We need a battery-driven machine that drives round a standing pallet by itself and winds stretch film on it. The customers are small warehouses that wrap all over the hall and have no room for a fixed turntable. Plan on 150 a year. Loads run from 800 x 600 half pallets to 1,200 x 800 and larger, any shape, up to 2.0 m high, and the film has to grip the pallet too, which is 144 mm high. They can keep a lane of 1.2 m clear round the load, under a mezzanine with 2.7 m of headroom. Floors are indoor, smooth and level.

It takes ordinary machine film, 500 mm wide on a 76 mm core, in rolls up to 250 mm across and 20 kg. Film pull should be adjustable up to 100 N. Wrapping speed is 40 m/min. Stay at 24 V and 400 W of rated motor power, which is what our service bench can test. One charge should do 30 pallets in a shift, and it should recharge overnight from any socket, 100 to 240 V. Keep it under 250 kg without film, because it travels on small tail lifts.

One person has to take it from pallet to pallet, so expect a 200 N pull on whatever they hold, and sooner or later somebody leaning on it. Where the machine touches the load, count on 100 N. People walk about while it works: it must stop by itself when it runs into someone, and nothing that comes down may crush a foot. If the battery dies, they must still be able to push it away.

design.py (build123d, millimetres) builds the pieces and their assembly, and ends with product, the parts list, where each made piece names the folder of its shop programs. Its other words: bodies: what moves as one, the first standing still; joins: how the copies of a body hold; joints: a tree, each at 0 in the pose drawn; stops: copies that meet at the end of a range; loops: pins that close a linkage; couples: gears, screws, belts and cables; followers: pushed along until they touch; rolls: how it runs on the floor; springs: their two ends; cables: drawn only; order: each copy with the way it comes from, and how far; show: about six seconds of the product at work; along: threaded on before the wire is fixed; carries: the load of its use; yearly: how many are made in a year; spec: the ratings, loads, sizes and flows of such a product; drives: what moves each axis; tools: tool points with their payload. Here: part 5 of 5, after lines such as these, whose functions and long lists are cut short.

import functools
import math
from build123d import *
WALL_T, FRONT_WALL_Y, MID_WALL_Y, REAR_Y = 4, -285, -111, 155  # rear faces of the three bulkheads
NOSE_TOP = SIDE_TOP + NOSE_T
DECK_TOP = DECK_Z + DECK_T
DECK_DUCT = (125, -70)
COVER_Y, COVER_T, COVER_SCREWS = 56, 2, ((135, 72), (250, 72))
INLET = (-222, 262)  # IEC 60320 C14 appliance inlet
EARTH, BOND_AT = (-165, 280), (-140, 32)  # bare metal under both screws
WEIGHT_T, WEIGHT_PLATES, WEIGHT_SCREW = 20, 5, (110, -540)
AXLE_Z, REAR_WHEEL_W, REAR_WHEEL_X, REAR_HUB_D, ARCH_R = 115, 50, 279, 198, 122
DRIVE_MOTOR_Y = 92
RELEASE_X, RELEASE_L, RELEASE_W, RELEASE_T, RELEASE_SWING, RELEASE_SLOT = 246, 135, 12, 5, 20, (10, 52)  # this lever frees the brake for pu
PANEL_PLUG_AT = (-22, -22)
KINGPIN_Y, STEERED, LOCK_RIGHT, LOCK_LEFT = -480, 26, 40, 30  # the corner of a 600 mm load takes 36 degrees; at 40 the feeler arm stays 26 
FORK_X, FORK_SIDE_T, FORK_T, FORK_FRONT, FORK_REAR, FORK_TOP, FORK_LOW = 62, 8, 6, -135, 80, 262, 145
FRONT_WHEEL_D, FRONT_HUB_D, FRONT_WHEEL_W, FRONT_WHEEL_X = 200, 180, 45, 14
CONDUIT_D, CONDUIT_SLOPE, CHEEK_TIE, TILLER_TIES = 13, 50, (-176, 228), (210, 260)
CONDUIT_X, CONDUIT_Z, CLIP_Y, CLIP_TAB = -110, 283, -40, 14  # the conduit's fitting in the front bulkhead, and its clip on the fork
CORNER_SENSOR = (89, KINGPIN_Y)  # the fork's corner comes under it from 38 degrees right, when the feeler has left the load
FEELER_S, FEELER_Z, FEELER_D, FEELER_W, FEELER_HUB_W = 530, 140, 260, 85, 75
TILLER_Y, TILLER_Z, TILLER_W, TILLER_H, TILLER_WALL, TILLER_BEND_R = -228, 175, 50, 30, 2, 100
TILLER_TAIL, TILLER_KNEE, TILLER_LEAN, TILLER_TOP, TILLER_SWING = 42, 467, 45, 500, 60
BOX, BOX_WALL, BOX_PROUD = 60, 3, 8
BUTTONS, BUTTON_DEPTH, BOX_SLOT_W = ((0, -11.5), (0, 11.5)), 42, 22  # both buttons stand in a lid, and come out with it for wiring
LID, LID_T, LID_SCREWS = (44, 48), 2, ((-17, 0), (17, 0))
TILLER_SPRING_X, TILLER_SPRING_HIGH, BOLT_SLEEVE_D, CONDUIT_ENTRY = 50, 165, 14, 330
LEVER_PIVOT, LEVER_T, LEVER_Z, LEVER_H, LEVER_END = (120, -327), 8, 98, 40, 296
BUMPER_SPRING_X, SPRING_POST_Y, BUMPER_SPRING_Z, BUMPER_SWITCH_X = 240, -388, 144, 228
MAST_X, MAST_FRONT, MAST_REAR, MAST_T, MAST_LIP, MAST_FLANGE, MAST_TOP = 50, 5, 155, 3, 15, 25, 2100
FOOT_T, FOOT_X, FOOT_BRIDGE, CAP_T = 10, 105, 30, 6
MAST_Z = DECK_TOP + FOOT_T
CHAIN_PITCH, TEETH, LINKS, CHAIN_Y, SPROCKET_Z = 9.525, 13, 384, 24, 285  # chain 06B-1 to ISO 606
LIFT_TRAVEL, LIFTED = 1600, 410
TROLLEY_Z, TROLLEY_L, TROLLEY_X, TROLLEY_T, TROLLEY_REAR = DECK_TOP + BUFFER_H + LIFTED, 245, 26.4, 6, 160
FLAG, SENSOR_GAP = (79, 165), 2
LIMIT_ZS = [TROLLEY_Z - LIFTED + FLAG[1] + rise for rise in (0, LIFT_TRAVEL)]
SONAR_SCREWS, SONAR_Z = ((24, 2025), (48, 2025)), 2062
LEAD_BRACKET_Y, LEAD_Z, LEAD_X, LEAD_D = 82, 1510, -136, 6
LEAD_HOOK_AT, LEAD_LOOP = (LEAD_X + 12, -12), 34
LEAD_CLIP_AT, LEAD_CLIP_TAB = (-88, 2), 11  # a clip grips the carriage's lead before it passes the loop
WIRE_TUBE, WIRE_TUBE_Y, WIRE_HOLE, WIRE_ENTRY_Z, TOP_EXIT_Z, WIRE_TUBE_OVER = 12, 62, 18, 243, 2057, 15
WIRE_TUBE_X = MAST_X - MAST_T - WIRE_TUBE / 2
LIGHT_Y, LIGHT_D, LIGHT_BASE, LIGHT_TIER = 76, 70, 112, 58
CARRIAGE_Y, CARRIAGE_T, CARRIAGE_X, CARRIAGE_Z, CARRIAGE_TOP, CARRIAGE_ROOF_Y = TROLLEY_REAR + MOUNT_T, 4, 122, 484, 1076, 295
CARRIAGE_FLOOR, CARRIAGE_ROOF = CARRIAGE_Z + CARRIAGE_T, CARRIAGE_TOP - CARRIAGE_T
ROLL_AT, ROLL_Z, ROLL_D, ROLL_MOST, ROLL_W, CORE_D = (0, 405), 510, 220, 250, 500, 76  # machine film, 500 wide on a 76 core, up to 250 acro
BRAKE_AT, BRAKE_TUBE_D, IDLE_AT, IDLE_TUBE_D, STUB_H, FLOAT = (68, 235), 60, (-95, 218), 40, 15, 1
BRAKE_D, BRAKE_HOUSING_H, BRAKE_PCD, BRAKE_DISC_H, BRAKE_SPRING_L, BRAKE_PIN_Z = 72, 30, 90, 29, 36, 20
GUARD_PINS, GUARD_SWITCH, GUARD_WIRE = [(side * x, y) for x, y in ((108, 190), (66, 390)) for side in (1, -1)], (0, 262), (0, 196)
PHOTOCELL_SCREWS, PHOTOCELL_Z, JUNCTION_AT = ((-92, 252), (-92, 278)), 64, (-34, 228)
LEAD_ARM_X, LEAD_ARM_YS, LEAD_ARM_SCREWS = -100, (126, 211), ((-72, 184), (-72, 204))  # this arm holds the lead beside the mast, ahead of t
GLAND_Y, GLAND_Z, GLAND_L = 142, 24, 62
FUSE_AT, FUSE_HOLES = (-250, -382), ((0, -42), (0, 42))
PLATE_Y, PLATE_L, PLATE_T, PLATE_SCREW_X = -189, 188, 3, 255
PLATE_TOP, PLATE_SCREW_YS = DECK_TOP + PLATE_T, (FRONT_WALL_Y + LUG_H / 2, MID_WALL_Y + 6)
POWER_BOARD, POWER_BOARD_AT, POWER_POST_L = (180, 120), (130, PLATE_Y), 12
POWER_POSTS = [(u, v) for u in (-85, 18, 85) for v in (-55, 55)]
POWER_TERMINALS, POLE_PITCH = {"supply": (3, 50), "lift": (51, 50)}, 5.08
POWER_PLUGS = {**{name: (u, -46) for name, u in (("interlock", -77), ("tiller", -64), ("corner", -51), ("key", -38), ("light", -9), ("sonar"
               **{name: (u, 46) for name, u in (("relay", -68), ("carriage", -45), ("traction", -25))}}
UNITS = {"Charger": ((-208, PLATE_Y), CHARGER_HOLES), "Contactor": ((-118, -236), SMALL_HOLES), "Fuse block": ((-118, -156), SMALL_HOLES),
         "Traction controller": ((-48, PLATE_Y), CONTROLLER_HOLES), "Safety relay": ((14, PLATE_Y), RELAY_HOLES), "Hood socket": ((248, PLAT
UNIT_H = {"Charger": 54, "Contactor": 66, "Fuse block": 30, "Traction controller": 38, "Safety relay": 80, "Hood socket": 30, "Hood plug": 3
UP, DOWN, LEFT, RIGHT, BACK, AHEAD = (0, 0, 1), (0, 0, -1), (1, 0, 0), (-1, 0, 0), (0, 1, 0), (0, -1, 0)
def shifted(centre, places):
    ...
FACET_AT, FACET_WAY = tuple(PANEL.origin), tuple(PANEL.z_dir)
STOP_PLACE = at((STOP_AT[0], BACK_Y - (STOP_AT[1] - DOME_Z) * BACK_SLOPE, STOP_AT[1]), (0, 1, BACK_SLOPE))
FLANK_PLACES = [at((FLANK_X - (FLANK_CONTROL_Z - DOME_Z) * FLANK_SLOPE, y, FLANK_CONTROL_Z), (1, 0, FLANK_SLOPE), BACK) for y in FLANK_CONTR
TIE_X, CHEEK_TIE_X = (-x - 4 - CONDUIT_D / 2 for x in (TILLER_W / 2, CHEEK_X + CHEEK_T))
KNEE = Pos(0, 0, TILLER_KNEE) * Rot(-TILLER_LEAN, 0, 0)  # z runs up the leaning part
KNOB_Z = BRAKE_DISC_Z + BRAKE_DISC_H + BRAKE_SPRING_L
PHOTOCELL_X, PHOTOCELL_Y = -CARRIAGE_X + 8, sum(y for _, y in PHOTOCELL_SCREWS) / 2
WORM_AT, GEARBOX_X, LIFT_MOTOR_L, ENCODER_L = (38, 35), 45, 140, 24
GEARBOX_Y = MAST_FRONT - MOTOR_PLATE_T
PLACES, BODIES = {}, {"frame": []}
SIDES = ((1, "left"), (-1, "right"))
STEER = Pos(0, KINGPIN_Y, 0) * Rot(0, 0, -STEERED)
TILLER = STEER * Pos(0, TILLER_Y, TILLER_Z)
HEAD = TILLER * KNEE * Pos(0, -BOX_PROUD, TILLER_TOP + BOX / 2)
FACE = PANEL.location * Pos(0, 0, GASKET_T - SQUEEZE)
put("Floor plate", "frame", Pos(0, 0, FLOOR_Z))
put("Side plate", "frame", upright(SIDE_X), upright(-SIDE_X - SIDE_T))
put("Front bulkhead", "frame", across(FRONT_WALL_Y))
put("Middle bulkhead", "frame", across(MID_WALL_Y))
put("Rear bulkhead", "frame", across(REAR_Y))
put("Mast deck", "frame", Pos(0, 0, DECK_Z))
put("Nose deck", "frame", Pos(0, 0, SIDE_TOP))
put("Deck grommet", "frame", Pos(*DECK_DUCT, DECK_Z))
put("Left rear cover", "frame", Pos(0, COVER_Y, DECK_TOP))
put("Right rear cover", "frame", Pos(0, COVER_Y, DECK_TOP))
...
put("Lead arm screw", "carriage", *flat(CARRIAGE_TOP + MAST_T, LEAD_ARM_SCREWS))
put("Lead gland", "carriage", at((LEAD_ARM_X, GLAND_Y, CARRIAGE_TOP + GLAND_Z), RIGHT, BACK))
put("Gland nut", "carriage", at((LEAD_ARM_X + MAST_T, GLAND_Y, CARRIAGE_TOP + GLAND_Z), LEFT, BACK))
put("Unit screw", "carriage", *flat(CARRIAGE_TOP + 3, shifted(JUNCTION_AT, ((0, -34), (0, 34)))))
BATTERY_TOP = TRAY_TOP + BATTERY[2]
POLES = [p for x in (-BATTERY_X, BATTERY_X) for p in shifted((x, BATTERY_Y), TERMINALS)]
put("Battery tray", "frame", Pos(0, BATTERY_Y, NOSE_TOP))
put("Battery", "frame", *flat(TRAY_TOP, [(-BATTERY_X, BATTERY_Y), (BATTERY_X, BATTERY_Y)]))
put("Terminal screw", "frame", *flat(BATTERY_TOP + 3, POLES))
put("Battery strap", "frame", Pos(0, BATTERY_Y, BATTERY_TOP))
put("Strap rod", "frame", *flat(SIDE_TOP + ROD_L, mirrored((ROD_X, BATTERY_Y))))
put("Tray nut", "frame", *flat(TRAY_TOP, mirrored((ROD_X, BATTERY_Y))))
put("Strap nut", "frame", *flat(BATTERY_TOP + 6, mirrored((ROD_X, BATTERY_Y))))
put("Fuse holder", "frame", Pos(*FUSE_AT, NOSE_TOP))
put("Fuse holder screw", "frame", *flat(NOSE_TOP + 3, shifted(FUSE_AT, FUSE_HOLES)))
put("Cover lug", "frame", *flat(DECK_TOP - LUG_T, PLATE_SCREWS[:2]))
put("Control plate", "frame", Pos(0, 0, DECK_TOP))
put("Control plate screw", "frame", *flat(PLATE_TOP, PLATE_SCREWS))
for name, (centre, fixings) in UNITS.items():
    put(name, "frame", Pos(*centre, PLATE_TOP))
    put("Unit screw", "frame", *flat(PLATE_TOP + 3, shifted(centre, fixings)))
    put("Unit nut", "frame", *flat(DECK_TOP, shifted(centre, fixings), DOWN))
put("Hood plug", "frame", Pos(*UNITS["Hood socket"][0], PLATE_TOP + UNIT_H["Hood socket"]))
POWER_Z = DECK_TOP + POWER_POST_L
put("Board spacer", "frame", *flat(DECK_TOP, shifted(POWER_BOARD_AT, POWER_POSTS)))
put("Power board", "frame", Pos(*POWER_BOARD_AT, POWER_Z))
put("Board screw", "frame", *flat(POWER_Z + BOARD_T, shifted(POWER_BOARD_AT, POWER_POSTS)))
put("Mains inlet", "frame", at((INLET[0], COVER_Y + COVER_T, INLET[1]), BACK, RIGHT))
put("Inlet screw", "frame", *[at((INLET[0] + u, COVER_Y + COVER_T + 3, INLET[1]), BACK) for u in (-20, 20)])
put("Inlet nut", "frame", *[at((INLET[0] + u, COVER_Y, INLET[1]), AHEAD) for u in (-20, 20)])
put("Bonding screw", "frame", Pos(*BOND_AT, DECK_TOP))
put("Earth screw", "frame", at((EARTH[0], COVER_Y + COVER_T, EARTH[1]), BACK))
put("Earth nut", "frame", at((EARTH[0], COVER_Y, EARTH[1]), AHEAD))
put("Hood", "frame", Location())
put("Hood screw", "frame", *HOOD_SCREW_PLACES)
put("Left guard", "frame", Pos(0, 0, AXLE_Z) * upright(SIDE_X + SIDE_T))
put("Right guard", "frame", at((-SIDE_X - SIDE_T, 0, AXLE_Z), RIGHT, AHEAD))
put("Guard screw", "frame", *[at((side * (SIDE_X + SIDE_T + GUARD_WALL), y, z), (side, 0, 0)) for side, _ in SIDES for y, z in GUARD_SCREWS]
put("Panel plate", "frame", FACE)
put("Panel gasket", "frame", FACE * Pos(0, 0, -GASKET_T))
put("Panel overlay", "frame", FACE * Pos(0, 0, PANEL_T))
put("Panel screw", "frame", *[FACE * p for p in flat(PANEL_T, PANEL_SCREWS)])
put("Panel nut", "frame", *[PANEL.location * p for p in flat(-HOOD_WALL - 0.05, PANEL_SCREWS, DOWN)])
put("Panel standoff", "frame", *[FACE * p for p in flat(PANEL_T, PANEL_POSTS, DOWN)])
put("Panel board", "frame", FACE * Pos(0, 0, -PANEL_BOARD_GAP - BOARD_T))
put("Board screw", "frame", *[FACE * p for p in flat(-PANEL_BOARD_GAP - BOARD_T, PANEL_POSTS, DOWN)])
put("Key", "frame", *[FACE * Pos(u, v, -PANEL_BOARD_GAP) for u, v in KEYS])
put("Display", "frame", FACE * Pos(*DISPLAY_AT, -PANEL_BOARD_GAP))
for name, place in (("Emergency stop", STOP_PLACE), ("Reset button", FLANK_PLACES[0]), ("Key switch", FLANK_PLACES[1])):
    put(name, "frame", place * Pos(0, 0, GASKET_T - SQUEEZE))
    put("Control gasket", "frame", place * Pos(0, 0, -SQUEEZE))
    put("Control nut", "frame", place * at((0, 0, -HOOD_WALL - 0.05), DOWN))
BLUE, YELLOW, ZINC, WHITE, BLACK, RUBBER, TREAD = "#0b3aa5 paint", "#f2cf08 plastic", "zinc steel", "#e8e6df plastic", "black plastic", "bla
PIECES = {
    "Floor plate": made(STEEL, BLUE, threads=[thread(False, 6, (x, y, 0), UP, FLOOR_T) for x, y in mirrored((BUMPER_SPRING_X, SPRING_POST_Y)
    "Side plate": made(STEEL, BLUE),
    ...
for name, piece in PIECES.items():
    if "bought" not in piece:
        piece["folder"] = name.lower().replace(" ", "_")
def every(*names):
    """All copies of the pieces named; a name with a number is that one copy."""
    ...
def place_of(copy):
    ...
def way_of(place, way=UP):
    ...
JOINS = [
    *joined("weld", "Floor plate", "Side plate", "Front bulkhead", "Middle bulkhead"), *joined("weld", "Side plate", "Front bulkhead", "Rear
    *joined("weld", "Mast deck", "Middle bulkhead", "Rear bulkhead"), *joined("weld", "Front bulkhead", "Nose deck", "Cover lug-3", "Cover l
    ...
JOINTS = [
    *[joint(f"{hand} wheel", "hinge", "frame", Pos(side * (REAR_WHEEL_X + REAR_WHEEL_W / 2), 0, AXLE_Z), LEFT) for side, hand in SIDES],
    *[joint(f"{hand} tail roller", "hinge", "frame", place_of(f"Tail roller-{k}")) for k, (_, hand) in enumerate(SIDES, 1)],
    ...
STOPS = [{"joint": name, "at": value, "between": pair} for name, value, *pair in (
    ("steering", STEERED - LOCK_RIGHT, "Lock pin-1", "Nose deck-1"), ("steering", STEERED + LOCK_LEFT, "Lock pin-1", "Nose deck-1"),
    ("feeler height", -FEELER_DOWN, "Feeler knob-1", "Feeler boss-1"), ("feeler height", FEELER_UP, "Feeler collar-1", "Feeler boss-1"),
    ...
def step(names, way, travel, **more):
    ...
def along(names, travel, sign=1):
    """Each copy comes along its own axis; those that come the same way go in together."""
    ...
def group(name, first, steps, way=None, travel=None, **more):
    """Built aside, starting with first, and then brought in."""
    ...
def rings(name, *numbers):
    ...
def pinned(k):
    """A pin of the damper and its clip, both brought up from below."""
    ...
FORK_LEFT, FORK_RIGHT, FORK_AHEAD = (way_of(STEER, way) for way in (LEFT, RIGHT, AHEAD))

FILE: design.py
ORDER = [s for some in [
    [{"put": ["Floor plate-1"]}], step("Front bulkhead, Middle bulkhead", UP, 300), step("Side plate-1", LEFT, 50), step("Side plate-2", RIGHT, 50),
    step("Mast deck", UP, 150), step("Rear bulkhead", BACK, 50), step("Nose deck", UP, 50), step("Cover lug-3, Cover lug-4, Tail lug", BACK, 30),
    step("Deck grommet", UP, 30), step("Lift buffer-1", UP, 30), along("Conduit fitting", 30), along("Conduit nut", 20), along("Tail roller", 30), along("Tail screw", 50),
    group("rear axle", "Transaxle, Drive motor, Drive brake, Release lever, Release switch, Release plunger, Half shaft", [step("Wheel key", UP, 100)], DOWN, 220), along("Transaxle screw", 40),
    along("Rear hub, Rear wheel, Rear tread", 80), along("Wheel washer", 30), along("Wheel screw", 40),
    # Bumper
    *[group(f"shoe {k}", f"Bumper shoe-{k}", [
        along(f"Rub block-{k}", 20), along(f"Rub block screw-{2 * k - 1}, Rub block screw-{2 * k}", 25), along(rings("Guide", 2 * k - 1, 2 * k), 15), along(f"Guide bush-{2 * k - 1}, Guide bush-{2 * k}", 30, -1)], AHEAD, 200) for k in (1, 2)],
    along("Guide screw", 60),
    *[[{"put": [f"{name}-{2 * k - n}"], "path": [[-side * 18, 0, 0], *([[0, 30, 0], [0, 0, 300]], [[0, -150, 0]])[n]]}] for name in ("Guide washer", "Guide nut") for k, (side, _) in enumerate(SIDES, 1) for n in (0, 1)],
    along("Plunger switch-1, Plunger switch-2, Switch plunger-1, Switch plunger-2", 40, -1), along("Switch nut-1, Switch nut-2", 30), along("Lever post", 20),
    *[group(f"lever {k}", f"Lever boss-{k}", [step(f"Bumper lever-{k}", (side, 0, 0), 30), along(f"Striker screw-{k}", 30), along(f"Striker nut-{k}", 15)], path=[[0, 0, 90], [0, -150, 0]]) for k, (side, _) in enumerate(SIDES, 1)],
    along("Lever washer", 10), along("Lever screw", 110),
    *[group(f"post {k}", f"Spring post-{k}", [step(f"Bumper spring-{k}", DOWN, 105), along(f"Spring post nut-{k}", 20, -1)], UP, 20) for k in (1, 2)],
    [{"put": every("Peg nut"), "path": [[0, 15, 0], [0, 0, 60], [0, -150, 0]]}], along("Lever peg", 30),
    # Steering
    group("housing", "Kingpin housing", [step(rings("Kingpin", 1), DOWN, 30), step("Kingpin spacer", UP, 90), step(rings("Kingpin", 2), UP, 30)], DOWN, 90), along("Housing screw", 40),
    along("Rear anchor bolt", 60), along("Anchor nut-3", 50),
    group("fork", "Fork top", [
        step("Left fork side", FORK_LEFT, 30), step("Right fork side", FORK_RIGHT, 30), step("Tiller cheek", FORK_AHEAD, 30), step("Anchor plate", FORK_RIGHT, 30), along("Lock pin", 20), step("Damper hanger", DOWN, 120),
        step("Kingpin", UP, 20), along("Kingpin screw", 30), along("Tie mount-3", 10), along("Conduit clip", 10), along("Clip screw", 20),
        along("Anchor bolt", 50), along("Anchor nut-1, Anchor nut-2", 50), along("Anchor lock nut-2", 20),
        group("back stop", "Back stop", [along("Back stop nut", 25, -1)], FORK_AHEAD, 30),
        along("Lower spring bolt", 41), along("Spring bolt nut-2", 40),
        step("Damper, Damper rod", way_of(place_of("Damper-1")), 200), pinned(1),
        group("front wheels", "Front axle", [
            *[group(f"front wheel {k}", f"Front wheel-{k}, Front tread-{k}", [along(rings("Front wheel", 2 * k - 1), 20, -1), along(f"Wheel spacer-{k}", 50), along(rings("Front wheel", 2 * k), 20)], way, 60) for k, way in ((1, FORK_LEFT), (2, FORK_RIGHT))],
            along("Axle shim", 10), along("Axle ring", 10)], DOWN, 160),
        along("Axle screw", 30), step("Stop pin", FORK_LEFT, 80), along("Stop pin washer", 10), along("Stop pin screw", 30),
        step("Nose roller", DOWN, 60), along("Nose roller screw", 90), along("Nose roller nut", 20)], DOWN, 130),
    along("End washer-1", 10), along("End screw-1", 30), step("Steering spring", DOWN, 22), along("Anchor lock nut-1", 20), along("Anchor lock nut-3", 20), along("Corner sensor", 60), along("Sensor nut-3", 40),
    # Mast
    group("mast", "Mast face", [
        step("Left mast side, Right mast side", BACK, 30), step("Mast foot", DOWN, 30), step("Cover lug-1, Cap lug", UP, 30), step("Motor plate", AHEAD, 30), step("Lead bracket", RIGHT, 30),
        along("Mast grommet", 15, -1), *[[{"put": [f"{hand.title()} wire tube-1"], "path": [[-side * 16, 0, 0], [0, 120, 0]]}] for side, hand in SIDES],
        step("Lift gearbox, Lift motor, Lift encoder, Lift shaft", AHEAD, 50), along("Gearmotor screw", 80),
        step("Sprocket key", UP, 5), along("Drive sprocket", 150), along("Sprocket washer", 150), along("Sprocket screw", 150),
        step("Tensioner", AHEAD, 30), along("Idler spacer", 150),
        group("idler", "Idler sprocket", [along(rings("Idler", 1), 15, -1), along(rings("Idler", 2), 15)], BACK, 150), along("Idler screw", 170),
        [{"put": ["Chain-1"], "in_place": "threaded"}], group("links", "Link bar", [step("Chain link", AHEAD, 30), along("Link screw", 15)], BACK, 150),
        group("trolley", "Trolley plate", [
            step("Trolley cheek", AHEAD, 30), step("Trolley rib", AHEAD, 130), along("Limit flag", 20), along("Flag nut", 15), along("Side puck", 20), along("Puck nut", 15), along("Roller spacer", 10),
            *[group(f"roller {k}", f"Trolley roller-{k}", [along(rings("Roller", k), 15)], way_of(axis), 20) for k, axis in enumerate(ROLLER_AXES, 1)],
            along("Roller screw", 30)], UP, MAST_TOP - TROLLEY_Z + 20),
        along("Link bar screw", 40),
        group("cap", "Mast cap", [step("Cover lug-2", DOWN, 30), step("Lift buffer-2", DOWN, 30)], UP, 40), along("Cap screw", 25), along("Jack screw", 45),
        step("Chain cover", UP, MAST_TOP - MAST_Z + 20), along("Chain cover screw", 40),
        along("Lead hook, Lead clip", 10), along("Lead hook screw", 20), along("Lead hook nut", 15),
        step("Sonar bracket", LEFT, 20), along("Bracket screw", 20), step("Obstacle sensor, Transducer", UP, 20), along("Sensor screw", 20),
        along("Limit sensor", 30), along("Sensor nut-1, Sensor nut-2", 90),
        step("Light base, Red tier, Clear tier, Green tier, Light cap", UP, 30)], UP, 150),
    along("Mast screw", 30),
    # Film carriage
    group("carriage", "Carriage frame", [step("Spindle pad", UP, 30), step("Carriage rib", UP, 30)], BACK, 30), along("Carriage screw", 30),
    along("Tie mount-4, Tie mount-5, Tie mount-6", 10), along("Roof grommet", 15, -1), along("Plunger switch-3, Switch plunger-3", 60, -1), along("Switch nut-3", 30),
    along("Drag lining", 20), along("Roll spindle", 20), along("Spindle screw", 35),
    step("Roll hub", UP, 200), along("End washer-2", 10), along("End screw-2", 30),
    group("idle roller", "Idle tube", [along("Idle plug", 30, -1), along(rings("Stub", 1, 2), 20, -1), along("Roller stub-1, Roller stub-2", 20, -1)], RIGHT, 80),
    group("brake roller", "Brake tube", [step("Brake sleeve", UP, 560), along("Lower plug, Upper plug", 30, -1), step("Brake shaft", UP, 30), along(rings("Stub", 3), 20, -1), along("Roller stub-3", 20, -1)], LEFT, 110),
    along("Stub screw", 30), group("foot guard", "Foot guard", [along("Guard pin", 35, -1)], DOWN, 40),
    *[[{"put": [f"{name}-{k}"], "path": [[0, 0, 15], [math.copysign(80, x), 0, 0]]}] for name in ("Guard pin washer", "Guard pin screw") for k, (x, _) in enumerate(GUARD_PINS, 1)],
    group("brake housing", "Brake housing", [step(rings("Brake", 1), DOWN, 20)], UP, 140), along("Brake housing screw", 20),
    group("brake disc", "Brake disc", [step("Brake lining", DOWN, 10)], UP, 110), along("Brake pin", 40), step("Brake spring", UP, 80), step("Brake knob", UP, 40),
    step("Photocell bracket, Junction box", UP, 20), along("Photocell screw, Unit screw-1, Unit screw-2", 20), along("Photocell", 50, -1), along("Photocell nut", 45),
    group("lead arm", "Lead arm", [along("Lead gland", 20), along("Gland nut", 20)], UP, 30), along("Lead arm screw", 20),
    # Supply and controls
    group("controls", "Control plate", [
        along("Unit nut", 10), along("Board spacer", 15, -1), step(", ".join([*UNITS, "Hood plug"]), UP, 30), step("Power board", UP, 20),
        along(", ".join(every("Unit screw")[2:] + every("Board screw")[:len(POWER_POSTS)]), 20)], path=[[0, 0, 5], [0, 8, 0], [0, 0, 200]]), along("Control plate screw", 20),
    [s for k in range(1, WEIGHT_PLATES + 1) for s in step(f"Counterweight-{k}", UP, 80)], along("Counterweight screw", 120), step("Fuse holder", UP, 30), along("Fuse holder screw", 20),
    step("Battery tray", UP, 30), along("Strap rod", 20), along("Tray nut", 200), step("Battery", UP, 200), step("Battery strap", UP, 40), along("Strap nut", 30), along("Terminal screw", 20),
    group("inlet cover", "Right rear cover", [along("Mains inlet", 35), along("Inlet screw, Earth screw", 20), along("Inlet nut, Earth nut", 15)], UP, 40), [{"put": every("Left rear cover"), "path": [[0, 0, 110], [300, 0, 0]]}],
    [{"put": every("Cover screw")[:2], "path": [[0, 0, 20], [0, 200, 0]]}], along("Cover screw-3, Cover screw-4, Bonding screw", 20),
    # Hood and guards
    step("Left guard", LEFT, 30), step("Right guard", RIGHT, 30), along("Guard screw", 20),
    group("hood", "Hood", [
        group("panel", "Panel plate", [
            along("Panel standoff", 20, -1), along("Panel gasket", 15, -1), step("Panel overlay", FACET_WAY, 10),
            group("panel board", "Panel board", [along("Key, Display", 10)], way_of(FACE, DOWN), 20),
            along(", ".join(every("Board screw")[len(POWER_POSTS):]), 15)], FACET_WAY, 30),
        along("Panel screw", 20), along("Panel nut", 15), along("Control gasket", 10), along("Emergency stop, Reset button, Key switch", 55),
        [{"put": ["Control nut-1"], "path": [way_of(STOP_PLACE, (0, 0, -60)), [-60, 0, -320]]}], along("Control nut-2, Control nut-3", 50)], path=[[0, 0, 220], [0, -720, 0]]),
    along("Hood screw", 20),
    # Tiller, feeler and bumper band
    group("tiller", "Tiller stem", [
        step("Tiller sleeve, Bolt sleeve", FORK_LEFT, 60), step("Heel block", DOWN, 30), step("Damper lug", way_of(STEER, BACK), 20), step("Button box", way_of(HEAD), 20), step("Box end-1", FORK_LEFT, 20), step("Box end-2", FORK_RIGHT, 20),
        step("Handle loop-1", FORK_LEFT, 20), step("Handle loop-2", FORK_RIGHT, 20), along("Tiller bush", 20),
        group("box lid", "Box lid", [along("Drive button", 50), along("Button nut", 45)], way_of(HEAD), 50), along("Box lid screw", 15),
        along("Upper spring bolt", 100), along("Spring bolt nut-1", 50), along("Tie mount-1, Tie mount-2", 10), along("Tiller grommet", 15, -1)], FORK_AHEAD, 120),
    step("Pivot shim", FORK_AHEAD, 50), step("Tiller pin", FORK_LEFT, 80), along("Pivot washer", 10), along("Pivot screw", 25), pinned(2),
    [{"put": every("Conduit tie"), "in_place": "tied"}], step("Tiller spring", FORK_LEFT, 30), along("Spring bolt lock nut", 20),
    group("feeler", "Feeler arm", [
        step("Arm flange", FORK_LEFT, 20), step("Feeler boss", DOWN, 50), step("Feeler stem", UP, 120), step("Feeler knob", UP, 30), along("Clamp lever", 30), step("Feeler collar", DOWN, 20),
        group("feeler wheel", "Feeler rim, Feeler tyre", [step(rings("Feeler", 1), DOWN, 20), step("Feeler spacer", UP, 80), step(rings("Feeler", 2), UP, 20)], DOWN, 20),
        along("Feeler bolt", 140)], path=[[60 * v for v in FORK_RIGHT], [-350, -250, 0]]),
    along("Arm screw", 25), step("Bumper band", AHEAD, 80), along("Band screw", 20),
    [{"put": ["Film roll-1"], "path": [[0, 0, 200], [0, 300, 0]]}],
] for s in some]


def cable(d, finish, *corners):
    """Straight runs between corners, with bends of 3.3 diameters; a corner is a point on the frame, or (body, point)."""
    bodies, points = zip(*[(c[0], Vector(c[1])) if isinstance(c, tuple) and len(c) == 2 else ("frame", Vector(c)) for c in corners])
    runs = [b - a for a, b in zip(points, points[1:])]
    through = [[bodies[0], points[0], runs[0].normalized()]]
    room = [run.length * (0.49 if 0 < k < len(runs) - 1 else 0.95) for k, run in enumerate(runs)]
    for k, (body, corner, a, b) in enumerate(zip(bodies[1:], points[1:], runs, runs[1:])):
        back = min(3.3 * d * math.tan(math.radians(a.get_angle(b)) / 2), *room[k:k + 2])
        through += [[body, corner - a.normalized() * back, a.normalized()], [body, corner + b.normalized() * back, b.normalized()]]
    return {"d": d, "finish": finish, "through": [*through, [bodies[-1], points[-1], runs[-1].normalized()]]}


def on(body, place, *points):
    return [(body, (place * Pos(*p)).position) for p in points]


def plug(name, z):
    """Up from a plug of the power board to height z."""
    (x, y), = shifted(POWER_BOARD_AT, [POWER_PLUGS[name]])
    return (x, y, POWER_Z + 8), (x, y, z)


def terminal(name, pole, y):
    """Out of a screw terminal of the power board, to the rear as far as y."""
    (x, rear), = shifted(POWER_BOARD_AT, [POWER_TERMINALS[name]])
    return (x + pole * POLE_PITCH / 2, rear + 4, POWER_Z + 8), (x + pole * POLE_PITCH / 2, y, POWER_Z + 8)


def down_to(name, u, v, z):
    """From height z down into a terminal on top of a unit of the control plate."""
    x, y, foot = (place_of(f"{name}-1") * Pos(u, v)).position
    return (x, y, z), (x, y, foot + UNIT_H[name])


def relay(v, z, u=0):
    return down_to("Safety relay", u, v, z)


def stud(side):
    """From the contactor's battery stud (-1) or load stud (1)."""
    (x, y), = shifted(UNITS["Contactor"][0], [(14 * side, 0)])
    return x, y, STUD_Z


def behind(place, v=0):
    """Out of the contact block of a control."""
    return on("frame", place, (0, v, -41), (0, v, -66))


def to_hood_plug(k):
    """A slack loop across the hood, which lets it be lifted until a hand reaches the plug."""
    corner, end = down_to("Hood plug", 0, 8 * k, 380)
    return (-80 + 8 * k, -110, 480), (-80 + 8 * k, corner[1], 380), corner, end


def from_hood_socket(k, z):
    (x, y), = shifted(UNITS["Hood socket"][0], [(6 * k, -24)])
    return (x, y, PLATE_TOP + 20), (x, y - 32, PLATE_TOP + 20), (x, y - 32, z)


def up_mast(side, u, v, top):
    """Through the notch in a rear cover, the lower grommet and a wire tube."""
    x, y, z = side * (WIRE_TUBE_X + u), WIRE_TUBE_Y + v, WIRE_ENTRY_Z - 1 - u
    return (side * (73 + v), -40, z), (side * (73 + v), y, z), (x, y, z), (x, y, top)


def to_mast(name, z):
    """From a plug at height z, over the board and down toward the mast."""
    start, (x, y, _) = plug(name, z)
    return start, (x, y, z), (x, -110, z)


def through_duct(u, v, z):
    """Down through the deck's grommet to height z."""
    (x, y), = shifted(DECK_DUCT, [(u, v)])
    return (x, y, PLATE_TOP + 24), (x, y, z)


RED, GREY, EARTH_GREEN = "red plastic", "grey plastic", "green plastic"
FUSE_TOP, STUD_Z, POLE_Z, CHARGER_Z = NOSE_TOP + 24, PLATE_TOP + 72, BATTERY_TOP + 7, PLATE_TOP + 32
LOOP_AT, JUNCTION_Z = (LEAD_HOOK_AT[0] - LEAD_LOOP, LEAD_Z + LEAD_HOOK_AT[1]), CARRIAGE_TOP + 16
LEAD_CLIP_Y, LEAD_CLIP_Z, LEAD_END_Z = LEAD_BRACKET_Y - MAST_T - LEAD_D / 2 - 1.1, LEAD_Z + LEAD_CLIP_AT[1], CARRIAGE_TOP + GLAND_Z
SWITCH_Z, LIMIT_PLUG_X, WORM_Y, WORM_Z = LEVER_Z + LEVER_H / 2, MAST_X + 68, GEARBOX_Y - WORM_AT[1], SPROCKET_Z + WORM_AT[0]
CLIP_Z, CONDUIT_END = FORK_TOP + CONDUIT_D / 2 + 1.1, FRONT_WALL_Y - WALL_T - 6
CONDUIT_BENDS = [(CHEEK_TIE_X, CHEEK_TIE[0] + (z - CHEEK_TIE[1]) / math.tan(math.radians(CONDUIT_SLOPE)), z) for z in (CLIP_Z, 203)]

# Rails
#   Mains, 100 to 240 V, 2 A: inlet to charger, with an earth stud on the cover and a bonding lead to the chassis; the charger's interlock contact blocks the drives.
#   Battery, 24 V, 45 Ah: 40 A fuse, then the contactor, in 6 mm2; the fuse block gives the charger's lead 10 A and the key switch's 5 A.
#   Drive rail, 24 V, 35 A peak: from the contactor to the traction controller, in 6 mm2.
#   Lift rail, 24 V, 12 A peak: from the contactor through the fuse block's third way, 10 A, to the power board's terminal "supply", in 1.5 mm2.
#   Control rail, 24 V, 1 A: from the key switch to the power board and the safety relay; the board makes 5 V, 0.5 A for itself and the panel, and stops the work when the rail falls to 21 V.
# Loads
#   Drive motor, 15 A, 35 A peak: traction controller, which ramps at 0.5 m/s2 and holds the speed under load; plug "traction" gives it speed, reverse and enable.
#   Its brake, 0.5 A: the controller's short-circuit-proof output, through the safety relay's second contact.
#   Lift motor, 6 A, 12 A peak: relays K1 and K2, and a transistor and a diode on heat sinks, terminal "lift". Its encoder: plug "encoder".
#   Stack light and buzzer: plug "light". Keys and display: panel board, plug "panel".
#   Inputs, each on the plug of its name: both limit sensors, sonar, tiller (two buttons), key (raise), relay, interlock, corner.
#   A gyro on the power board counts the laps, 360 degrees of yaw each, whatever the load's size and shape; it is zeroed at rest before each cycle.
#   The corner sensor sees the fork only at the right lock: it blocks the start of a cycle until the feeler lies against the load, and ends one after 2 s without it.
# Stop circuit, without the processor
#   Emergency stop, both bumper switches, the brake's release switch and the foot guard's switch lie in series in both channels of the safety relay; the guard's cores pass over the board, from plug "carriage" to plug "relay".
#   So nothing can be reset or driven while the brake is released by hand.
#   The relay's first contact drops the contactor, its second the brake, and its third the controller's enable and the lift's relays, which then short the lift motor. The reset button closes it again.
#   The astern button's spare contacts bridge the bumper switches, and its first one goes straight to the controller's reverse input: held during a reset, it backs the machine off an obstacle.
#   The key, held at "raise" during a reset, lifts the carriage off what the foot guard has met: force-guided relays K3 and K4 bridge the guard's switch, one in each channel.
#   Their break contacts take the supply from the lowering relay K2 and from the controller's enable, so that the carriage can only rise, and a welded contact leaves it so.
CABLES = [
    # Battery, fuses and contactor
    cable(6, BLACK, (POLES[1][0] + 5, POLES[1][1], POLE_Z), (POLES[2][0] - 5, POLES[2][1], POLE_Z)),
    cable(6, RED, (POLES[0][0] - 5, POLES[0][1], POLE_Z), (-232, POLES[0][1], POLE_Z), (FUSE_AT[0], FUSE_AT[1] - 24, 385), (FUSE_AT[0], FUSE_AT[1] - 24, FUSE_TOP)),
    cable(6, RED, (FUSE_AT[0], FUSE_AT[1] + 24, FUSE_TOP), (FUSE_AT[0], FUSE_AT[1] + 24, 368), (-240, -250, 368), (-175, stud(-1)[1], STUD_Z), stud(-1)),
    cable(6, RED, stud(1), *down_to("Traction controller", -22, -47, STUD_Z)),
    cable(6, BLACK, (POLES[3][0], POLES[3][1] + 5, POLE_Z), (POLES[3][0], -240, POLE_Z), (POLES[3][0], -240, 420), *down_to("Traction controller", 22, -47, 340)),
    cable(5, RED, stud(-1), (stud(-1)[0] - 5, -205, STUD_Z), *down_to("Fuse block", -7, -16, STUD_Z - 10)),
    cable(4, RED, stud(1), (stud(1)[0] + 5, -205, STUD_Z), *down_to("Fuse block", 14, -16, STUD_Z - 10)),
    cable(4, RED, *terminal("supply", -1, -116), (-40, -116, 260), *down_to("Fuse block", 14, 16, 260)),
    cable(4, BLACK, *terminal("supply", 1, -111), (-10, -111, 268), *down_to("Traction controller", 28, -40, 268)),
    # Charger
    cable(7, GREY, (INLET[0], COVER_Y - 20, INLET[1]), (INLET[0], -20, INLET[1]), (INLET[0], -80, CHARGER_Z), (INLET[0], PLATE_Y + 73, CHARGER_Z)),
    cable(3, EARTH_GREEN, (INLET[0] + 8, COVER_Y - 20, INLET[1] + 5), (INLET[0] + 8, 18, INLET[1] + 5), (EARTH[0], 18, EARTH[1]), (EARTH[0], COVER_Y - 8, EARTH[1])),
    cable(3, EARTH_GREEN, (EARTH[0], COVER_Y - 2, EARTH[1] - 4), (EARTH[0], COVER_Y - 2, DECK_TOP + 40), (BOND_AT[0] - 20, BOND_AT[1], DECK_TOP + 2), (BOND_AT[0] - 4.5, BOND_AT[1], DECK_TOP + 2)),
    cable(3, RED, *down_to("Charger", 42, 49, 280)[::-1], *down_to("Fuse block", -14, 16, 280)),
    cable(3, BLACK, *down_to("Charger", 42, -10, 292)[::-1], *down_to("Traction controller", 16, -40, 292)),
    cable(4, GREY, *down_to("Charger", 42, -62, 304)[::-1], *plug("interlock", 304)[::-1]),
    # Motors and brake
    *[cable(6, finish, *down_to("Traction controller", 12 * side, 47, 282)[::-1], (0, -96 - 4 * side, 240), (90, DECK_DUCT[1] + 4 * side, PLATE_TOP + 24), *through_duct(0, 4 * side, 168),
            (DECK_DUCT[0] + 4 * side, 39, 168), (DECK_DUCT[0] + 4 * side, DRIVE_MOTOR_Y - 30, AXLE_Z + 30)) for side, finish in ((-1, RED), (1, BLACK))],
    cable(4, GREY, *down_to("Traction controller", 24, 10, 306)[::-1], *relay(10, 306, -6)),
    cable(4, GREY, *relay(39, 306, -6)[::-1], (60, -100, 306), *through_duct(8, 0, 178), (DECK_DUCT[0] + 14, 52, 178), (225, 52, 168), (225, DRIVE_MOTOR_Y - 26, AXLE_Z + 32)),
    cable(5, GREY, *plug("traction", 330), *down_to("Traction controller", 0, 10, 330)),
    *[cable(4, finish, *terminal("lift", side, -112), (175 + 2.1 * side, -100, WORM_Z), (175 + 2.1 * side, WORM_Y - 31, WORM_Z)) for side, finish in ((-1, RED), (1, BLACK))],
    cable(4, GREY, *plug("encoder", 290), (232, -130, WORM_Z), (232, WORM_Y, WORM_Z), (GEARBOX_X + LIFT_MOTOR_L + ENCODER_L, WORM_Y, WORM_Z)),
    # Controls on the hood, and on from their socket
    cable(6, GREY, *on("frame", FACE, (*PANEL_PLUG_AT, -16), (*PANEL_PLUG_AT, -90)), *to_hood_plug(-2)),
    cable(5, GREY, *behind(STOP_PLACE), *to_hood_plug(2)),
    cable(4, GREY, *behind(FLANK_PLACES[0]), *to_hood_plug(-1)),
    *[cable(d, RED, *behind(FLANK_PLACES[1], v), *to_hood_plug(k)) for d, k, v in ((3, 0, -4), (4, 1, 4))],
    cable(5, GREY, *from_hood_socket(-2, 266), *plug("panel", 266)[::-1]),
    cable(4, RED, *from_hood_socket(-1, 276), *plug("key", 276)[::-1]),
    cable(3, RED, *from_hood_socket(0, 356), *down_to("Fuse block", 0, 16, 356)),
    *[cable(d, GREY, *from_hood_socket(k, z), *relay(v, z, 6)) for d, k, v, z in ((5, 1, -10, 322), (4, 2, 0, 330))],
    # Stop circuit
    cable(6, GREY, *plug("relay", 316), *relay(30, 316, 6)),
    cable(4, GREY, *down_to("Contactor", 0, 16, 314)[::-1], *relay(-10, 314, -6)),
    cable(4, BLACK, *relay(20, 338)[::-1], (DECK_DUCT[0] - 6, -104, 338), (DECK_DUCT[0] - 6, -96, 262), *through_duct(-6, -8, 180), (DECK_DUCT[0] - 6, 45, 187), (RELEASE_X + 1, 45, 187),
          *on("frame", RELEASE_SWITCH, (30, 1, -6), (10, 1, -6))),
    *[cable(5, BLACK, (side * BUMPER_SWITCH_X, FRONT_WALL_Y + 34, SWITCH_Z), (side * BUMPER_SWITCH_X, -225, SWITCH_Z), (side * 290, -225, SWITCH_Z), (side * 290, -225, 290), (side * 250, -222, 346), *relay(-33, 346, 6 * side)) for side, _ in SIDES],
    # Steering: the conduit lies in a bow under the deck, long enough for both locks; the buttons' leads run inside it
    cable(4, BLACK, (CORNER_SENSOR[0] + 5, CORNER_SENSOR[1], FORK_TOP + 80), (238, CORNER_SENSOR[1], FORK_TOP + 80), (238, -252, FORK_TOP + 80), *plug("corner", 290)[::-1]),
    cable(CONDUIT_D, RUBBER, (CONDUIT_X, CONDUIT_END, CONDUIT_Z), (CONDUIT_X, -362, CONDUIT_Z), (20, -375, CONDUIT_Z),
          *on("steering", STEER, (CHEEK_TIE_X, 50, CLIP_Z + 8), (CHEEK_TIE_X, -10, CLIP_Z), *CONDUIT_BENDS, (CHEEK_TIE_X, TILLER_Y - 12, 203)),
          *on("tiller", TILLER, (CHEEK_TIE_X, -30, 68), (TIE_X - 7, -12, TILLER_TIES[0] - 55), (TIE_X, 0, TILLER_TIES[0] - 18), (TIE_X, 0, CONDUIT_ENTRY - 25))),
    *[cable(4, GREY, (CONDUIT_X + u, CONDUIT_END, CONDUIT_Z), (CONDUIT_X + u, -252, CONDUIT_Z), (CONDUIT_X + u, -252, z), *end) for u, z, end in ((-2.1, 324, plug("tiller", 324)[::-1]), (2.1, 310, relay(-41, 310)))],
    *[cable(4, GREY, *on("tiller", TILLER, (TIE_X, v, CONDUIT_ENTRY - 25), (TIE_X, v, CONDUIT_ENTRY - 3), (0, v, CONDUIT_ENTRY + 5), (0, v, TILLER_KNEE - 30)),
            *on("tiller", TILLER * KNEE, (0, v, 30), (0, v, TILLER_TOP + 6)), *on("tiller", HEAD, (*button, BOX / 2 + LID_T - BUTTON_DEPTH))) for v, button in zip((-2.1, 2.1), BUTTONS)],
    # Mast
    cable(5, GREY, *to_mast("light", 272), *up_mast(1, 0, -2.4, 2084), (0, LIGHT_Y, 2084), (0, LIGHT_Y, MAST_TOP + CAP_T + 20)),
    cable(4, BLACK, *to_mast("sonar", 272), *up_mast(1, 2.4, 2.6, TOP_EXIT_Z - 1), (MAST_X + 22, WIRE_TUBE_Y + 2.6, TOP_EXIT_Z - 1), (MAST_X + 22, 20, SONAR_Z + 16), (MAST_X + 22, -3, SONAR_Z + 16)),
    cable(4, BLACK, *to_mast("upper limit", 272), *up_mast(1, -2.4, 2.6, TOP_EXIT_Z + 3), (90, WIRE_TUBE_Y + 2.6, TOP_EXIT_Z + 3), (LIMIT_PLUG_X, FLAG[0], LIMIT_ZS[1] + 22), (LIMIT_PLUG_X, FLAG[0], LIMIT_ZS[1] + 5)),
    cable(4, BLACK, *to_mast("lower limit", 272), (70, -30, 258), (70, FLAG[0], 258), (LIMIT_PLUG_X, FLAG[0], 340), (LIMIT_PLUG_X, FLAG[0], LIMIT_ZS[0] - 5)),
    # Carriage: the lead is gripped by the clip and the gland, and runs between them beside the mast, 65 mm ahead of the film; there it is coiled, 350 to 850 long, and drawn without its coils
    cable(LEAD_D, BLACK, *plug("carriage", 276), (60, -104, 276), (-73, -104, 272), *up_mast(-1, 0, 0, LEAD_CLIP_Z), (-60, WIRE_TUBE_Y, LEAD_CLIP_Z), (LEAD_CLIP_AT[0] + 12, LEAD_CLIP_Y, LEAD_CLIP_Z),
          (LEAD_CLIP_AT[0] - 14, LEAD_CLIP_Y, LEAD_CLIP_Z), (LOOP_AT[0], LEAD_CLIP_Y - 36, LOOP_AT[1]), (LOOP_AT[0] - 4, LEAD_CLIP_Y + 30, LOOP_AT[1] - 10),
          *on("carriage", Location(), (LEAD_ARM_X - GLAND_L - 24, GLAND_Y, LEAD_END_Z), (LEAD_ARM_X + 24, GLAND_Y, LEAD_END_Z), (JUNCTION_AT[0] - 10, JUNCTION_AT[1] - 46, JUNCTION_Z), (JUNCTION_AT[0] - 10, JUNCTION_AT[1] - 27, JUNCTION_Z))),
    cable(4, BLACK, *on("carriage", Location(), (PHOTOCELL_X + 22, PHOTOCELL_Y, CARRIAGE_TOP + PHOTOCELL_Z), (JUNCTION_AT[0] - 25, PHOTOCELL_Y, CARRIAGE_TOP + PHOTOCELL_Z), (*JUNCTION_AT, CARRIAGE_TOP + 55), (*JUNCTION_AT, CARRIAGE_TOP + 28))),
    cable(4, BLACK, *on("carriage", Location(), (GUARD_SWITCH[0], GUARD_SWITCH[1] - 9, CARRIAGE_FLOOR + 8), (GUARD_WIRE[0], CARRIAGE_Y + 10, CARRIAGE_FLOOR + 8), (GUARD_WIRE[0], CARRIAGE_Y + 10, CARRIAGE_ROOF - 50),
                        (*GUARD_WIRE, CARRIAGE_ROOF - 20), (*GUARD_WIRE, JUNCTION_Z + 2), (JUNCTION_AT[0] + 20, JUNCTION_AT[1] - 12, JUNCTION_Z + 2))),
]


def wrapping(rolled, steering, lift, seconds):
    """One stage of a cycle: the wheels and the feeler roll, and the film is drawn off over both rollers."""
    turned = {"left front wheel": FRONT_WHEEL_D, "right front wheel": FRONT_WHEEL_D, "feeler wheel": FEELER_D, "film roll": ROLL_D, "brake roller": -BRAKE_TUBE_D - 10, "idle roller": -IDLE_TUBE_D}
    return {"move": {"roll": rolled, "steering": steering, "lift": lift, **{name: round(math.degrees(2 * rolled / d)) for name, d in turned.items()}}, "seconds": seconds}


LIFT_RATIO = TEETH * CHAIN_PITCH / 360
product = {
    "name": "Self-propelled pallet stretch wrapper",
    "yearly": 150,
    "pieces": PIECES,

    "bodies": BODIES,
    "joins": JOINS,
    "joints": JOINTS,
    "stops": STOPS,
    "loops": [{"between": ["damper rod", "tiller"], "at": DAMPER_ENDS[1], "axis": FORK_LEFT}],
    "couples": [
        {"follows": "sprocket", "drive": "lift", "ratio": 1 / LIFT_RATIO, "between": ["Drive sprocket-1", "Chain link-1"], "belt": "Chain-1"},
        {"follows": "idler", "drive": "sprocket", "between": ["Idler sprocket-1", "Drive sprocket-1"], "belt": "Chain-1"},
    ],
    "followers": [
        *[{"joint": f"{hand} lever", "between": [f"Bumper lever-{k}", f"Bumper shoe-{k}"], "toward": -1} for k, (_, hand) in enumerate(SIDES, 1)],
        *[{"joint": f"{hand} plunger", "between": [f"Switch plunger-{k}", f"Striker screw-{k}"], "toward": -1} for k, (_, hand) in enumerate(SIDES, 1)],
        {"joint": "release plunger", "between": ["Release plunger-1", "Release lever-1"], "toward": -1},
        {"joint": "guard plunger", "between": ["Switch plunger-3", "Foot guard-1"], "toward": -1},
    ],
    "springs": [
        *[{"copy": f"{name}-{k}", "from": [one, hook_ends(name, a, b)[0]], "to": [other, hook_ends(name, a, b)[1]]} for name, (hooks, *_) in SPRINGS.items() for k, ((one, a), (other, b)) in enumerate(hooks, 1)],
        {"copy": "Brake spring-1", "from": ["brake roller", (*BRAKE_AT, KNOB_Z - BRAKE_SPRING_L)], "to": ["brake knob", (*BRAKE_AT, KNOB_Z)]},
    ],
    "rolls": {"along": AHEAD, "wheels": [[f"{hand} wheel", f"Rear tread-{k}"] for k, (_, hand) in enumerate(SIDES, 1)]},
    "drives": [
        # One motor and one brake serve both wheels through the differential; each wheel is listed with half of the torque
        *[{"joint": f"{hand} wheel", "by": ["Transaxle-1", f"Half shaft-{k}"], "rated": 17, "peak": 42, "speed": 332, "brake": True} for k, (_, hand) in enumerate(SIDES, 1)],
        {"joint": "lift", "by": ["Lift gearbox-1", "Lift shaft-1"], "rated": 650, "peak": 1200, "speed": 64, "brake": True},
    ],
    "tools": [{"on": "Roll hub-1", "at": (*ROLL_AT, ROLL_Z + ROLL_W / 2), "payload_kg": 20}],
    "cables": CABLES,
    "order": ORDER,
    "show": [
        {"move": {"tiller": TILLER_SWING, "steering": STEERED}, "seconds": 0.6},
        {"move": {"tiller": 0, "steering": STEERED, "lift": -LIFTED}, "seconds": 0.7},
        {"light": True, "seconds": 0.2},
        wrapping(350, STEERED, LIFT_TRAVEL / 2 - LIFTED, 1.5),
        wrapping(550, STEERED - 33, LIFT_TRAVEL - LIFTED, 1.5),
        wrapping(900, STEERED, 0, 1.8),
    ],
    "carries": [{"on": ["Roll hub-1"], "newtons": 200}],
    "spec": {
        "grams": 197600,
        "size": [None, None, MAST_TOP + 300],
        "volts": 24, "watts": 400,
        "work": [{"drive": "lift", "by": "motor", "out": "lift", "travel": LIFT_TRAVEL, "newtons": 200, "rated": 650}],
        "loads": [{"on": "Idle tube-1", "newtons": 100, "way": RIGHT}, {"on": "Feeler tyre-1", "newtons": 100, "way": FORK_LEFT}, {"on": "Handle loop-1", "newtons": 200, "way": FORK_AHEAD}],
    },
}
